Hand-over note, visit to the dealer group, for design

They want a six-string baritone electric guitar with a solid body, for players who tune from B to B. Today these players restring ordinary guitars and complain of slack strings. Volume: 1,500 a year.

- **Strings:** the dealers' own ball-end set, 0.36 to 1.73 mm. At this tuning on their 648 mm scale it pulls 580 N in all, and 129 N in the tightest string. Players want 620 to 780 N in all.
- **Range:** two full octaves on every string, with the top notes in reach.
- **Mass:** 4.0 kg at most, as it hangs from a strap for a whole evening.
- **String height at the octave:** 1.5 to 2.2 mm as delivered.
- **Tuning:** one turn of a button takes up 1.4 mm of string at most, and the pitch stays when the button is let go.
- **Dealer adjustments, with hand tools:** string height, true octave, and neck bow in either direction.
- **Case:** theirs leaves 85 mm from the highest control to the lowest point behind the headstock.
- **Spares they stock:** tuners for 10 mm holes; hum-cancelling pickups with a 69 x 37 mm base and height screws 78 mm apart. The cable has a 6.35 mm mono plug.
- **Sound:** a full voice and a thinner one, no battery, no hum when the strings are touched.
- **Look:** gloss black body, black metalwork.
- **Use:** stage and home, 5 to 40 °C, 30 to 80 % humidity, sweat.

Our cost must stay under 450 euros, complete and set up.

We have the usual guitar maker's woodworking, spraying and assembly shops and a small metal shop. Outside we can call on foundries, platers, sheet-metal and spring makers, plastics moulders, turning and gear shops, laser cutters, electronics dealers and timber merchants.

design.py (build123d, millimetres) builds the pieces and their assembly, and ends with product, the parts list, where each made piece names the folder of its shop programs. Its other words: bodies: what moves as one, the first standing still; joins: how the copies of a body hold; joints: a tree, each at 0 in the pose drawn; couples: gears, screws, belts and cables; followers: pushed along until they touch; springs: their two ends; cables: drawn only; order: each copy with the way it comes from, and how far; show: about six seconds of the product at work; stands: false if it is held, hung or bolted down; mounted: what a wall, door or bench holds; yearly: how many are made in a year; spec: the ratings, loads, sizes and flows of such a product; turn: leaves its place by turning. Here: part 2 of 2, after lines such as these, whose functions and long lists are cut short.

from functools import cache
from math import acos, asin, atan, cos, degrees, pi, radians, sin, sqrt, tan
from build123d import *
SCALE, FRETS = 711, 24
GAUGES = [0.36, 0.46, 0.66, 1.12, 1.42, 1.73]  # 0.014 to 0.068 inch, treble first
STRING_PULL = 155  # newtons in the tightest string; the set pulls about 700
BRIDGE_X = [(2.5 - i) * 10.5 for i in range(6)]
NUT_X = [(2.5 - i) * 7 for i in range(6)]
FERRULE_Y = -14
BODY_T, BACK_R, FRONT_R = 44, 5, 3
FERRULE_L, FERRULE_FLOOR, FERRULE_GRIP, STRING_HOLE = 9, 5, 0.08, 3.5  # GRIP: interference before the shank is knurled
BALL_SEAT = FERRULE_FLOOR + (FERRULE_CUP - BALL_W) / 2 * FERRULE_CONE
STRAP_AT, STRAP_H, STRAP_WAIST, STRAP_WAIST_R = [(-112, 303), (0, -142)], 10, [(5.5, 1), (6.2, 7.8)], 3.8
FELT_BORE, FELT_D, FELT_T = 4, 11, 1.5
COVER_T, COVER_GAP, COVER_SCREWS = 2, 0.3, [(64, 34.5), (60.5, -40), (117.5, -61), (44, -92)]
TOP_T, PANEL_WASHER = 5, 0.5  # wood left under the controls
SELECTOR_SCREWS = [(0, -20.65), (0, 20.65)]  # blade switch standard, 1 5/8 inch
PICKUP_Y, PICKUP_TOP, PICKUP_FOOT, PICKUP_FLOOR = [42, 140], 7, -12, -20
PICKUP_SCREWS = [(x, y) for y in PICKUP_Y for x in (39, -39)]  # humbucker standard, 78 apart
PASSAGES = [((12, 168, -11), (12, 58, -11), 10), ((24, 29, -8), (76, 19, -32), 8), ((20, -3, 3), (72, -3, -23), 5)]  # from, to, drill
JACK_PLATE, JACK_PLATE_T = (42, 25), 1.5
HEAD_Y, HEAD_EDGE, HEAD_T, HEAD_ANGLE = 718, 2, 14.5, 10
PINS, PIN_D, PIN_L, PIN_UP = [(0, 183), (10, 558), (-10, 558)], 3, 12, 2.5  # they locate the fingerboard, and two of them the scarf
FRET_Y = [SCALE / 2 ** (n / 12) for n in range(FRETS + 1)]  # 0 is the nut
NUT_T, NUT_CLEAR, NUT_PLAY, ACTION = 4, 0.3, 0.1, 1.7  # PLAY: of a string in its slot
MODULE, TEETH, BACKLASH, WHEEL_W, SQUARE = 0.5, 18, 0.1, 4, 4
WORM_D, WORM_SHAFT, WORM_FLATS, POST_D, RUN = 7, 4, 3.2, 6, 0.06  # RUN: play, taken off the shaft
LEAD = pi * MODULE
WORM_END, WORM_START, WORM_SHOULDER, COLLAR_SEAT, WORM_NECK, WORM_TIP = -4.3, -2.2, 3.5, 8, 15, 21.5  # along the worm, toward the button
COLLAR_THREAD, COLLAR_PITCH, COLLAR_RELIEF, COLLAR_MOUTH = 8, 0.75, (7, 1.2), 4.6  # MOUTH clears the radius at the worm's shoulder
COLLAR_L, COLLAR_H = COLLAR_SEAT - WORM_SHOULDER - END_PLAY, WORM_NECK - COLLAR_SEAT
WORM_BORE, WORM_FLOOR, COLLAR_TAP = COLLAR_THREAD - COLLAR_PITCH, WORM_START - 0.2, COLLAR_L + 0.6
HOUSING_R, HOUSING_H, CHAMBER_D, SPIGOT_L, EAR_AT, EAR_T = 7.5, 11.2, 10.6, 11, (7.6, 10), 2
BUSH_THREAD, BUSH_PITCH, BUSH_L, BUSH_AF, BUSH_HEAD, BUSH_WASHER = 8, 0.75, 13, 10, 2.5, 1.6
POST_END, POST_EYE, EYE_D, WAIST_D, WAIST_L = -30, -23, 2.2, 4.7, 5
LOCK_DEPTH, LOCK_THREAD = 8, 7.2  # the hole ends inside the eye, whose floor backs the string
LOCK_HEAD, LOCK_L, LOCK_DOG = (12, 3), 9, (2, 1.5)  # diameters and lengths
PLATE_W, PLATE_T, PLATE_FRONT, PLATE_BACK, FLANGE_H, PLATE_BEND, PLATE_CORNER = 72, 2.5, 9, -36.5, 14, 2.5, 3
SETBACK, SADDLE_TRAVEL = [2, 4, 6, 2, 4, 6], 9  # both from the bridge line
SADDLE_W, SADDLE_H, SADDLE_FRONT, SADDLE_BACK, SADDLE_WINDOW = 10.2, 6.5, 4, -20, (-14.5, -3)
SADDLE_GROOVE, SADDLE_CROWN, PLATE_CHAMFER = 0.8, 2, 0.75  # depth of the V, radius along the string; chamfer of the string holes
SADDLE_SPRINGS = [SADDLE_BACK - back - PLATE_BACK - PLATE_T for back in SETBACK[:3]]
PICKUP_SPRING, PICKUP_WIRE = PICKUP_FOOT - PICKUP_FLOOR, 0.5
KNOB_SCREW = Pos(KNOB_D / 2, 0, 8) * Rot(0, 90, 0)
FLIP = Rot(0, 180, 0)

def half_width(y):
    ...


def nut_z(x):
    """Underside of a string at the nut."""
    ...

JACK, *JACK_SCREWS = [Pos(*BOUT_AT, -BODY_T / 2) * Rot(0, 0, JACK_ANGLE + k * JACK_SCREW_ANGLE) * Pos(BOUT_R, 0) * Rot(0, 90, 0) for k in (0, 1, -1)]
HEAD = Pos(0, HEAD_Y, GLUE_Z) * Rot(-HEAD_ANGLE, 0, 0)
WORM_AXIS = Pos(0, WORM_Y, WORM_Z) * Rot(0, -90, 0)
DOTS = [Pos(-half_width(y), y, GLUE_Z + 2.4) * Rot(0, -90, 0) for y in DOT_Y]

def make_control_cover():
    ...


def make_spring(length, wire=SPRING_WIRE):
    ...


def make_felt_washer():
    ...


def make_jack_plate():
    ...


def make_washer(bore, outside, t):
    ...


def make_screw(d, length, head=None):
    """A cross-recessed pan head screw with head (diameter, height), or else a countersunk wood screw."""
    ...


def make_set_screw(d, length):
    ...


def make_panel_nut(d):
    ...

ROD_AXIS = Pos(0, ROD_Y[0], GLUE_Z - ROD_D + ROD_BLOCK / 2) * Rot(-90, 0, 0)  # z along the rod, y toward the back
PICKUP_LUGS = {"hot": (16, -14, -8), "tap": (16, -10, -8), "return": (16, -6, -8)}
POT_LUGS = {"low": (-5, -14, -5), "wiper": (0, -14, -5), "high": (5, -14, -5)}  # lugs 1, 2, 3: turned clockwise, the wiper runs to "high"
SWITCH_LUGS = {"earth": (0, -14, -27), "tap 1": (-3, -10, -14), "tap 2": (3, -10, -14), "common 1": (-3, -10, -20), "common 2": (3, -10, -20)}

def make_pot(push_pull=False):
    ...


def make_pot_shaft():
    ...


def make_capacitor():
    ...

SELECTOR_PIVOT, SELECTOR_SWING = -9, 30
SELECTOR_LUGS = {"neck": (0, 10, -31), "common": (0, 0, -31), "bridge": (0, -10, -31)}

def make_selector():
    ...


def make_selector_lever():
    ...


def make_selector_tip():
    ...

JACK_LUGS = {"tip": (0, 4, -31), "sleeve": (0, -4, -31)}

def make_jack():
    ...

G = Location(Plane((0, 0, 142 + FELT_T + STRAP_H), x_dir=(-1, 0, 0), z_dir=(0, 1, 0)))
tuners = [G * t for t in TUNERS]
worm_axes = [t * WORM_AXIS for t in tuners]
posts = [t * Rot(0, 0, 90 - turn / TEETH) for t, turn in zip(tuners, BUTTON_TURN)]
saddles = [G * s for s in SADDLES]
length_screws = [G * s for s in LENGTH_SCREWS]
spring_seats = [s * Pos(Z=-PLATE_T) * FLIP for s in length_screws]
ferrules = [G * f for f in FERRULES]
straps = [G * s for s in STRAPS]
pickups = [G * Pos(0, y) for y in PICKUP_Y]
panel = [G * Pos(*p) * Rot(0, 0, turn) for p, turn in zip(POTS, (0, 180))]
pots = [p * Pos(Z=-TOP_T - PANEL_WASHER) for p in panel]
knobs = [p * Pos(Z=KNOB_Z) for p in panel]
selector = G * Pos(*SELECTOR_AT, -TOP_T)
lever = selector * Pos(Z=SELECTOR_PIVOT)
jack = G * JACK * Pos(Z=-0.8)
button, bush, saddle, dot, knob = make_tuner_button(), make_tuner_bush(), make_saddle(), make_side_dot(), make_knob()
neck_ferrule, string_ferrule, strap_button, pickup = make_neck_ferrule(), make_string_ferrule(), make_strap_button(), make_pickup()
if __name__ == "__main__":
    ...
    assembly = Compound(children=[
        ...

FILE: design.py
        *[s * make_spring(SADDLE_SPRINGS[0]) for s in spring_seats[0::3]],  # Saddle spring A
        *[s * make_spring(SADDLE_SPRINGS[1]) for s in spring_seats[1::3]],  # Saddle spring B
        *[s * make_spring(SADDLE_SPRINGS[2]) for s in spring_seats[2::3]],  # Saddle spring C
        pickups[0] * pickup,  # Bridge pickup-1
        pickups[1] * pickup,  # Neck pickup-1

        *[G * Pos(*p, PICKUP_FLOOR) * make_spring(PICKUP_SPRING, PICKUP_WIRE) for p in PICKUP_SCREWS],  # Pickup spring
        *[G * Pos(*p, PICKUP_FOOT + 1) * make_screw(2.9, 22, (5.5, 2.4)) for p in PICKUP_SCREWS],  # Pickup screw
        pots[0] * make_pot(),  # Volume pot-1
        pots[0] * make_pot_shaft(),  # Volume shaft-1
        pots[1] * make_pot(push_pull=True),  # Tone pot-1
        pots[1] * make_pot_shaft(),  # Tone shaft-1
        pots[1] * Pos(0, -12, SWITCH_LUGS["earth"][2] + 0.3) * make_capacitor(),  # Capacitor-1
        *[p * make_washer(8.2, 14, PANEL_WASHER) for p in pots],  # Pot lock washer
        *[p * make_washer(8.2, 13, PANEL_WASHER) for p in panel],  # Pot washer
        *[p * Pos(Z=PANEL_WASHER) * make_panel_nut(8) for p in panel],  # Pot nut
        *[k * knob for k in knobs],  # Knob
        *[k * KNOB_SCREW * Pos(Z=-0.52) * make_set_screw(4, 6) for k in knobs],  # Knob screw
        selector * make_selector(),  # Selector-1
        lever * make_selector_lever(),  # Selector lever-1
        lever * Pos(Z=20) * make_selector_tip(),  # Selector tip-1
        *[selector * Pos(*p, TOP_T) * make_screw(3, 10, (5.6, 2.4)) for p in SELECTOR_SCREWS],  # Selector screw
        G * JACK * make_jack_plate(),  # Jack plate-1
        jack * make_jack(),  # Jack-1
        jack * make_washer(9.2, 13, 0.5),  # Jack washer-1
        G * JACK * Pos(Z=JACK_PLATE_T) * make_panel_nut(9),  # Jack nut-1
        *[G * s * Pos(Z=JACK_PLATE_T) * make_screw(2.9, 9.5, (5.5, 2.4)) for s in JACK_SCREWS],  # Jack screw
        G * Pos(Z=-BODY_T) * make_control_cover(),  # Control cover-1
        *[G * Pos(*p, -BODY_T) * FLIP * make_screw(2.5, 12) for p in COVER_SCREWS],  # Cover screw
        *[s * make_felt_washer() for s in straps],  # Felt washer
        *[s * Pos(Z=FELT_T) * strap_button for s in straps],  # Strap button
        *[s * Pos(Z=FELT_T + STRAP_H - 0.2) * make_screw(3.5, 30) for s in straps],  # Strap screw
    ])


BLACK = "#141416 nickel"  # black nickel plating
BLACKENED, BRASS, STEEL = "blackened steel", "brass C360", "free-cutting steel 11SMnPb30"


def at(place, x=0, y=0, z=0):
    return list((place * Pos(x, y, z)).position)


def way(place, x=0, y=0, z=1):
    return list((Vector(at(place, x, y, z)) - place.position).normalized())


def copies(name, count):
    return [f"{name}-{n + 1}" for n in range(count)]


def put(names, place=G, x=0, y=0, z=1, travel=40, **more):
    return {"put": [names] if isinstance(names, str) else names, "from": way(place, x, y, z), "travel": travel, **more}


def hinge(name, place, **more):
    return {"name": name, "type": "hinge", "on": "guitar", "moves": name, "at": at(place), "axis": way(place), **more}


def made(name, material, finish, **more):
    return {name: {"folder": name.lower().replace(" ", "_"), "material": material, "finish": finish, **more}}


def bought(name, what, finish=BLACKENED, **more):
    return {name: {"bought": what, "finish": finish, **more}}


def thread(male, d, pitch, z0, z1, axis=Pos()):
    return {"male": male, "d": d, "pitch": pitch, "from": at(axis, z=z0), "to": at(axis, z=z1)}


def string(i):
    """Taut from the ball end through the body, over saddle and nut, and round the post through its eye."""
    r = GAUGES[i] / 2
    crown = saddles[i] * Pos(Z=SADDLE_H - SADDLE_GROOVE - SADDLE_CROWN)
    nut = G * Pos(NUT_X[i], SCALE, nut_z(NUT_X[i]) + r) * Rot(-HEAD_ANGLE, 0, 0)
    eye = POST_EYE + EYE_D / 2 - r - 0.1
    corners = [("guitar", at(ferrules[i], z=-BALL_SEAT)), ("guitar", at(G, BRIDGE_X[i], FERRULE_Y + STRING_HOLE / 2 - r, PLATE_T - PLATE_CHAMFER + r / 2)),
               *[(f"saddle {i + 1}", at(crown * Rot(turn, 0, 0), z=SADDLE_CROWN + sqrt(2) * r)) for turn in (50, 25, 0)],
               ("guitar", at(nut)), ("guitar", at(nut, y=NUT_T)),
               *[("guitar" if turn <= 90 else f"post {i + 1}", at(tuners[i] * Rot(0, 0, turn), WAIST_D / 2 + r + 0.3, 0, eye)) for turn in range(0, 181, 45)],
               (f"post {i + 1}", at(posts[i], 0, -2, eye))]
    through = []
    for (body, a), (next_body, b) in zip(corners, corners[1:]):
        run = (Vector(b) - Vector(a)).normalized()
        through += [[body, list(Vector(a) + run * 0.2), list(run)], [next_body, list(Vector(b) - run * 0.2), list(run)]]
    return {"d": GAUGES[i], "finish": "steel", "through": through}


def wire(colour, *points):
    ways = [Vector(points[min(k + 1, len(points) - 1)]) - Vector(points[max(k - 1, 0)]) for k in range(len(points))]
    return {"d": 1.2, "finish": f"{colour} plastic", "through": [["guitar", p, list(w.normalized())] for p, w in zip(points, ways)]}


def passage(k, lane=0, start=0.0):
    """Points through a wire passage, in one of six lanes."""
    a, b, d = PASSAGES[k]
    hole = G * Location(Plane(a, z_dir=Vector(b) - Vector(a))) * Rot(0, 0, 60 * lane)
    return [at(hole, d / 2 - 1.5, 0, part * (Vector(b) - Vector(a)).length) for part in (start, (start + 1) / 2, 1)]


volume = {name: at(pots[0], *p) for name, p in (POT_LUGS | {"case": (-3, -4, -10)}).items()}
tone = {name: at(pots[1], *p) for name, p in (POT_LUGS | SWITCH_LUGS).items()}
blade = {name: at(selector, *p) for name, p in SELECTOR_LUGS.items()}
socket = {name: at(jack, *p) for name, p in JACK_LUGS.items()}
inside = lambda x, y, z: at(G, x, y, z)
leads = [{name: [at(pickups[k], *p), *(passage(0, lane, 0.4) if k else ()), *passage(1, lane + 3 * k), inside(78, -8, -34 + lane)]
          for lane, (name, p) in enumerate(PICKUP_LUGS.items())} for k in (0, 1)]
wiring = [  # each pickup's screened lead is drawn as three wires, and slack is left out
    wire("red", *leads[0]["hot"], inside(84, -45, -37), blade["bridge"]), wire("red", *leads[1]["hot"], blade["neck"]),
    wire("white", *leads[0]["tap"], inside(76, -50, -22), tone["tap 1"]), wire("white", *leads[1]["tap"], inside(73, -50, -22), tone["tap 2"]),
    wire("black", *leads[0]["return"], volume["low"]), wire("black", *leads[1]["return"], volume["low"]),
    wire("yellow", blade["common"], inside(82, -35, -36), inside(84, -16, -18), volume["high"]),  # clockwise is louder
    wire("yellow", volume["high"], inside(80, -35, -10), tone["low"]),  # clockwise is brighter: up to 500k before the capacitor
    wire("white", volume["wiper"], inside(103, -20, -14), inside(106, -58, -20), socket["tip"]),
    wire("black", volume["low"], inside(104, -18, -22), inside(105, -64, -24), socket["sleeve"]),
    wire("black", volume["low"], inside(80, -40, -28), tone["earth"]),
    wire("black", tone["common 1"], inside(74, -62, -29), tone["earth"]), wire("black", tone["common 2"], inside(64, -62, -29), tone["earth"]),
    wire("black", volume["low"], at(pots[0], -6, -12, -12), volume["case"]),
    wire("black", at(selector, 0, 17, -18), inside(90, -10, -21), volume["case"]),
    wire("black", inside(24, -3, 0), *passage(2, 0, 0.3), inside(76, -45, -31), tone["earth"]),  # the plate pinches its bare end and earths the strings
]

SIX = range(1, 7)
SPRINGS = [f"Saddle spring {'ABC'[i % 3]}-{i // 3 + 1}" for i in range(6)]
FRET_COPIES = [f"Fret {n}-1" for n in range(1, FRETS + 1)]
ROD, VOLUME, TONE = "two-way truss rod, 520 mm", "potentiometer 500k log, M8 bush", "push-pull potentiometer 500k log with DPDT switch, M8 bush"

BLADE = "three-way blade selector switch with detents and black lever"

product = {
    "name": "Baritone electric guitar",
    "yearly": 1500,
    "pieces": {
        **made("Body", "cherry", "#0a0a0c paint"),
        **made("Neck", "maple", "maple"),
        **made("Headstock", "maple", "maple"),
        **made("Fingerboard", "rosewood", "rosewood"),
        **made("Nut", "PA6", "black plastic"),
        **made("Side dot", "ABS", "white plastic"),
        **made("Rod cover", "ABS", "black plastic"),
        **made("Control cover", "ABS", "#1c1c20 plastic"),
        **made("Tuner housing", "zinc", BLACK, threads=[  # its grease is left out
            thread(False, BUSH_THREAD, BUSH_PITCH, -SPIGOT_L, -1.8), thread(False, COLLAR_THREAD, COLLAR_PITCH, COLLAR_SEAT, COLLAR_SEAT - COLLAR_TAP, WORM_AXIS)]),
        **made("Worm collar", BRASS, BLACK, threads=[thread(True, COLLAR_THREAD, COLLAR_PITCH, -COLLAR_RELIEF[1], -COLLAR_L)]),
        **made("Tuner cap", BRASS, BLACK),
        **made("Tuner bush", BRASS, BLACK, threads=[thread(True, BUSH_THREAD, BUSH_PITCH, -2, -BUSH_L)]),
        **made("Tuner button", "zinc", BLACK),
        **made("Worm", STEEL, BLACKENED),
        **made("Wheel", BRASS, "brass"),
        **made("Post", STEEL, BLACKENED, threads=[thread(False, 3, 0.5, POST_END, POST_END + LOCK_THREAD)]),
        **made("Lock screw", STEEL, BLACKENED, threads=[thread(True, 3, 0.5, -1, LOCK_DOG[1] - LOCK_L)]),
        **made("Neck ferrule", BRASS, BLACK),
        **made("String ferrule", BRASS, BLACK),
        **made("Bridge plate", "steel DC01", BLACK),
        **made("Saddle", "zinc", BLACK),
        **made("Saddle spring A", "stainless steel 304", BLACK),  # A, B and C are one spring at three fitted lengths
        **made("Saddle spring B", "stainless steel 304", BLACK),
        **made("Saddle spring C", "stainless steel 304", BLACK),
        **made("Pickup spring", "stainless steel 304", "steel"),
        **made("Knob", BRASS, BLACK),
        **made("Jack plate", "steel DC01", BLACK),
        **made("Strap button", BRASS, BLACK),
        **made("Felt washer", "felt", "black felt"),
        # One wire, which the shop cuts to length and dresses
        **{f"Fret {n}": {"bought": f"fret wire 2.7 x 1.2 with barbed tang, radiused, {2 * half_width(FRET_Y[n]):.1f} long", "material": "nickel silver", "finish": "nickel"} for n in range(1, FRETS + 1)},
        **bought("Truss bar", ROD, "steel", material="steel"),
        **bought("Truss rod", ROD, "steel", material="steel"),
        **bought("Ball end", "ball end of a guitar string", "brass", material="brass"),
        **bought("Bridge pickup", "passive humbucker pickup 13k, with coil tap", "black plastic", grams=120),
        **bought("Neck pickup", "passive humbucker pickup 8k, with coil tap", "black plastic", grams=120),
        **bought("Volume pot", VOLUME, "steel", grams=8, threads=[thread(True, 8, 0.75, 0, 9)]),
        **bought("Volume shaft", VOLUME, "brass", grams=4),
        **bought("Tone pot", TONE, "steel", grams=16, threads=[thread(True, 8, 0.75, 0, 9)]),
        **bought("Tone shaft", TONE, "brass", grams=4),
        **bought("Pot washer", "panel washer 8.2 x 13 x 0.5", "steel"),
        **bought("Pot nut", "panel nut M8x0.75", "steel", threads=[thread(False, 8, 0.75, 0, 2)]),
        **bought("Capacitor", "film capacitor 22 nF 100 V", "yellow plastic", grams=1),
        **bought("Selector", BLADE, "steel", grams=20, threads=[thread(False, 3, 0.5, 0, -3, Pos(*p)) for p in SELECTOR_SCREWS]),
        **bought("Selector lever", BLADE, grams=2),
        **bought("Selector tip", "push-on tip for a blade lever", "black plastic", material="ABS"),
        **bought("Jack", "mono jack socket 6.35 mm, black M9 bush", grams=10, threads=[thread(True, 9, 0.75, 0, 5)]),
        **bought("Jack nut", "panel nut M9x0.75", threads=[thread(False, 9, 0.75, 0, 2)]),
        **bought("Jack washer", "toothed lock washer 9.2 x 13 x 0.5", "steel", material="spring steel"),  # drawn without its teeth
        **bought("Pot lock washer", "toothed lock washer 8.2 x 14 x 0.5", "steel", material="spring steel"),  # it also earths the cavity's screening paint; drawn without its teeth
        **bought("Locating pin", f"ISO2338 {PIN_D}x{PIN_L}", "steel"),
        **bought("Wave washer", "black wave washer 4.1 x 7, 0.8 high when free", material="spring steel"),  # drawn flat at its fitted height
        **bought("Nylon washer", "black nylon washer 4.1 x 7 x 0.8", "black plastic", material="PA6"),
        **{name: {"bought": what, "finish": BLACKENED} for name, what in {
            "Bush washer": "ISO7089 M8", "Tuner screw": "TAPPING 2.2x9.5", "Button screw": "ISO7045 M2x10", "Wheel screw": "ISO7045 M2.5x6",
            "Rod cover screw": "TAPPING 2.2x6.5", "Neck screw": "WOOD 4.5x40", "Bridge screw": "WOOD 3.5x25",
            "Height screw": "ISO4026 M2.5x8", "Length screw": "ISO7045 M3x20", "Pickup screw": "TAPPING 2.9x22", "Knob screw": "ISO4026 M4x6",
            "Selector screw": "ISO7045 M3x10", "Jack screw": "TAPPING 2.9x9.5", "Cover screw": "WOOD 2.5x12", "Strap screw": "WOOD 3.5x30"}.items()},
    },
    "bodies": {
        "guitar": ["Body-1"],  # with the pickups, each of which two screws set 2 up or 2.5 down against its springs
        **{f"button {n}": [f"Worm-{n}", f"Tuner button-{n}", f"Button screw-{n}"] for n in SIX},
        **{f"post {n}": [f"Post-{n}", f"Wheel-{n}", f"Wheel screw-{n}", f"Lock screw-{n}"] for n in SIX},
        **{f"length screw {n}": [f"Length screw-{n}"] for n in SIX},
        # Each pair of height screws also sets its saddle 1.7 up or 2.8 down, tilting it about the flange
        **{f"saddle {n}": [f"Saddle-{n}", f"Height screw-{2 * n - 1}", f"Height screw-{2 * n}"] for n in SIX},
        "volume": ["Volume shaft-1", "Knob-1", "Knob screw-1"],
        "tone": ["Tone shaft-1", "Knob-2", "Knob screw-2"],
        "selector": ["Selector lever-1", "Selector tip-1"],
        "truss rod": ["Truss rod-1"],
    },
    "joins": [
        ["Headstock-1", "Neck-1", "glue"], ["Fingerboard-1", "Neck-1", "glue"], ["Fingerboard-1", "Headstock-1", "glue"],
        ["Nut-1", "Headstock-1", "glue"], ["Nut-1", "Fingerboard-1", "glue"], ["Capacitor-1", "Tone pot-1", "solder"], ["Selector tip-1", "Selector lever-1", "press"],
        ["Truss bar-1", "Neck-1", "glue"],  # shut in its channel on dabs of silicone
        *[[name, "Fingerboard-1", "glue"] for name in FRET_COPIES],  # pressed home into freshly glued slots: the barbs hold them, the glue fills round the tang
        *[[name, "Fingerboard-1", "glue"] for name in copies("Side dot", len(DOTS))],
        *[[f"String ferrule-{n}", "Body-1", "press"] for n in SIX],
        *[[f"Tuner cap-{n}", f"Tuner housing-{n}", "press"] for n in SIX],
    ],
    "joints": [
        *[hinge(f"button {n}", worm_axes[n - 1], holds_by=[f"Wave washer-{n}", f"Worm collar-{n}"]) for n in SIX],
        *[hinge(f"post {n}", tuners[n - 1]) for n in SIX],
        *[{"name": f"saddle {n}", "type": "slide", "on": "guitar", "moves": f"saddle {n}", "at": at(saddles[n - 1]), "axis": way(G, 0, -1, 0), "range": [-back, SADDLE_TRAVEL - back]}
          for n, back in zip(SIX, SETBACK)],
        # The working range: tightened further the spring goes solid, slackened further the screw leaves the saddle
        *[{**hinge(f"length screw {n}", length_screws[n - 1], pitch=0.5, range=[720 * (back - SADDLE_TRAVEL), 720 * back]), "type": "screw", "on": f"saddle {n}"}
          for n, back in zip(SIX, SETBACK)],
        hinge("volume", pots[0], range=[-150, 150], holds_by=["Volume shaft-1", "Volume pot-1"]),
        {**hinge("tone", pots[1], range={"turn": [-150, 150], "slide": [0, 3]}, holds_by=["Tone shaft-1", "Tone pot-1"]), "type": "turn-slide"},
        hinge("selector", lever * Rot(0, 90, 0), range=[-SELECTOR_SWING, SELECTOR_SWING], holds_by=["Selector lever-1", "Selector-1"]),
        hinge("truss rod", G * ROD_AXIS, range=[-360, 360], holds_by=["Truss rod-1", "Truss bar-1"]),  # it runs in opposite threads and bends the neck
    ],
    "couples": [
        *[{"follows": f"post {n}", "drive": f"button {n}", "ratio": -1 / TEETH, "between": [f"Wheel-{n}", f"Worm-{n}"]} for n in SIX],
    ],
    "followers": [{"joint": f"saddle {n}", "between": [f"Length screw-{n}", "Bridge plate-1"], "toward": -1} for n in SIX],
    "springs": [{"copy": SPRINGS[i], "from": ["guitar", at(spring_seats[i])], "to": [f"saddle {i + 1}", at(spring_seats[i], z=SADDLE_SPRINGS[i % 3])]} for i in range(6)],
    "cables": [*[string(i) for i in range(6)], *wiring],
    "order": [
        put("Body-1"),
        put(copies("String ferrule", 6), z=-1),
        put("Bridge plate-1"), put(copies("Bridge screw", 3)),
        *[step for n in SIX for step in (put(f"Saddle-{n}"), put([f"Height screw-{2 * n - 1}", f"Height screw-{2 * n}"]), put(SPRINGS[n - 1]))],
        put(copies("Length screw", 6), y=-1, z=0),
        put(copies("Pickup spring", 4)), put(["Bridge pickup-1", "Neck pickup-1"]), put(copies("Pickup screw", 4)),
        put(copies("Pot lock washer", 2), z=-1, travel=70), put(["Volume pot-1", "Volume shaft-1"], z=-1, travel=70),
        {"group": "tone control", "steps": [put(["Tone pot-1", "Tone shaft-1"]), put("Capacitor-1", y=1, z=0)]}, put("@tone control", z=-1, travel=70),
        put(copies("Pot washer", 2)), put(copies("Pot nut", 2)), put(copies("Knob", 2)),
        put("Knob screw-1", knobs[0], 1, 0, 0, 10), put("Knob screw-2", knobs[1], 1, 0, 0, 10),
        put(["Selector-1", "Selector lever-1"], z=-1, travel=70), put(copies("Selector screw", 2)), put("Selector tip-1"),
        {"group": "output", "steps": [put("Jack plate-1"), put("Jack washer-1", jack, z=-1), put("Jack-1", jack, z=-1), put("Jack nut-1", jack)]}, put("@output", jack),
        *[put(f"Jack screw-{k + 1}", G * s) for k, s in enumerate(JACK_SCREWS)],
        put("Control cover-1", z=-1), put(copies("Cover screw", 4), z=-1),
        {"group": "neck", "steps": [
            put("Neck-1"), put(copies("Locating pin", len(PINS))), put("Headstock-1"), put(["Truss bar-1", "Truss rod-1"]), put("Fingerboard-1"),
            put(FRET_COPIES), put(copies("Side dot", len(DOTS)), x=-1, z=0), put("Nut-1")]},
        put("@neck"), put(copies("Neck ferrule", 4), z=-1), put(copies("Neck screw", 4), z=-1, travel=50),
        *[step for n, t, w in zip(SIX, tuners, worm_axes) for step in (
            {"group": f"tuner {n}", "steps": [
                put(f"Tuner housing-{n}"), put(f"Post-{n}", t, z=-1), put(f"Wheel-{n}", t), put(f"Wheel screw-{n}", t),
                put(f"Worm-{n}", w, lead=LEAD, at=at(w)), *[put(f"{name}-{n}", w) for name in ("Worm collar", "Wave washer", "Nylon washer", "Tuner button", "Button screw")],
                put(f"Tuner cap-{n}", t)]},
            put(f"@tuner {n}", t))],
        put(copies("Bush washer", 6), G * HEAD), put(copies("Tuner bush", 6), G * HEAD), put(copies("Tuner screw", 6), tuners[0]), put(copies("Lock screw", 6), G * HEAD),
        put("Rod cover-1", G * HEAD), put(copies("Rod cover screw", 3), G * HEAD),
        *[put(f"{name}-{k + 1}", s) for k, s in enumerate(straps) for name in ("Felt washer", "Strap button", "Strap screw")],
        put(copies("Ball end", 6), z=-1),  # with their strings, on which the lock screws are then run down
    ],
    "show": [
        {"move": {f"button {n}": 720 for n in SIX}, "seconds": 2.5},
        {"move": {"selector": SELECTOR_SWING, "volume": -150}, "seconds": 1},
        {"move": {"selector": -SELECTOR_SWING, "tone.slide": 3, "tone.turn": -150}, "seconds": 1},
        {"move": {f"button {n}": 0 for n in SIX}, "seconds": 1.5},
    ],
    "stands": False,
    "mounted": ["Strap button-1", "Strap button-2"],  # it hangs from the player's strap
    "spec": {
        "size": [320, 70, 1040], "grams": 3570,
        "work": [{"drive": "button 1", "by": "finger", "out": "post 1", "travel": 360 / TEETH, "newtons": STRING_PULL * POST_D / 2}],
        "loads": [{"on": f"Post-{n}", "newtons": STRING_PULL, "way": way(G * HEAD, 0, -1, 0), "at": at(tuners[n - 1], z=POST_EYE)} for n in SIX],
    },
}
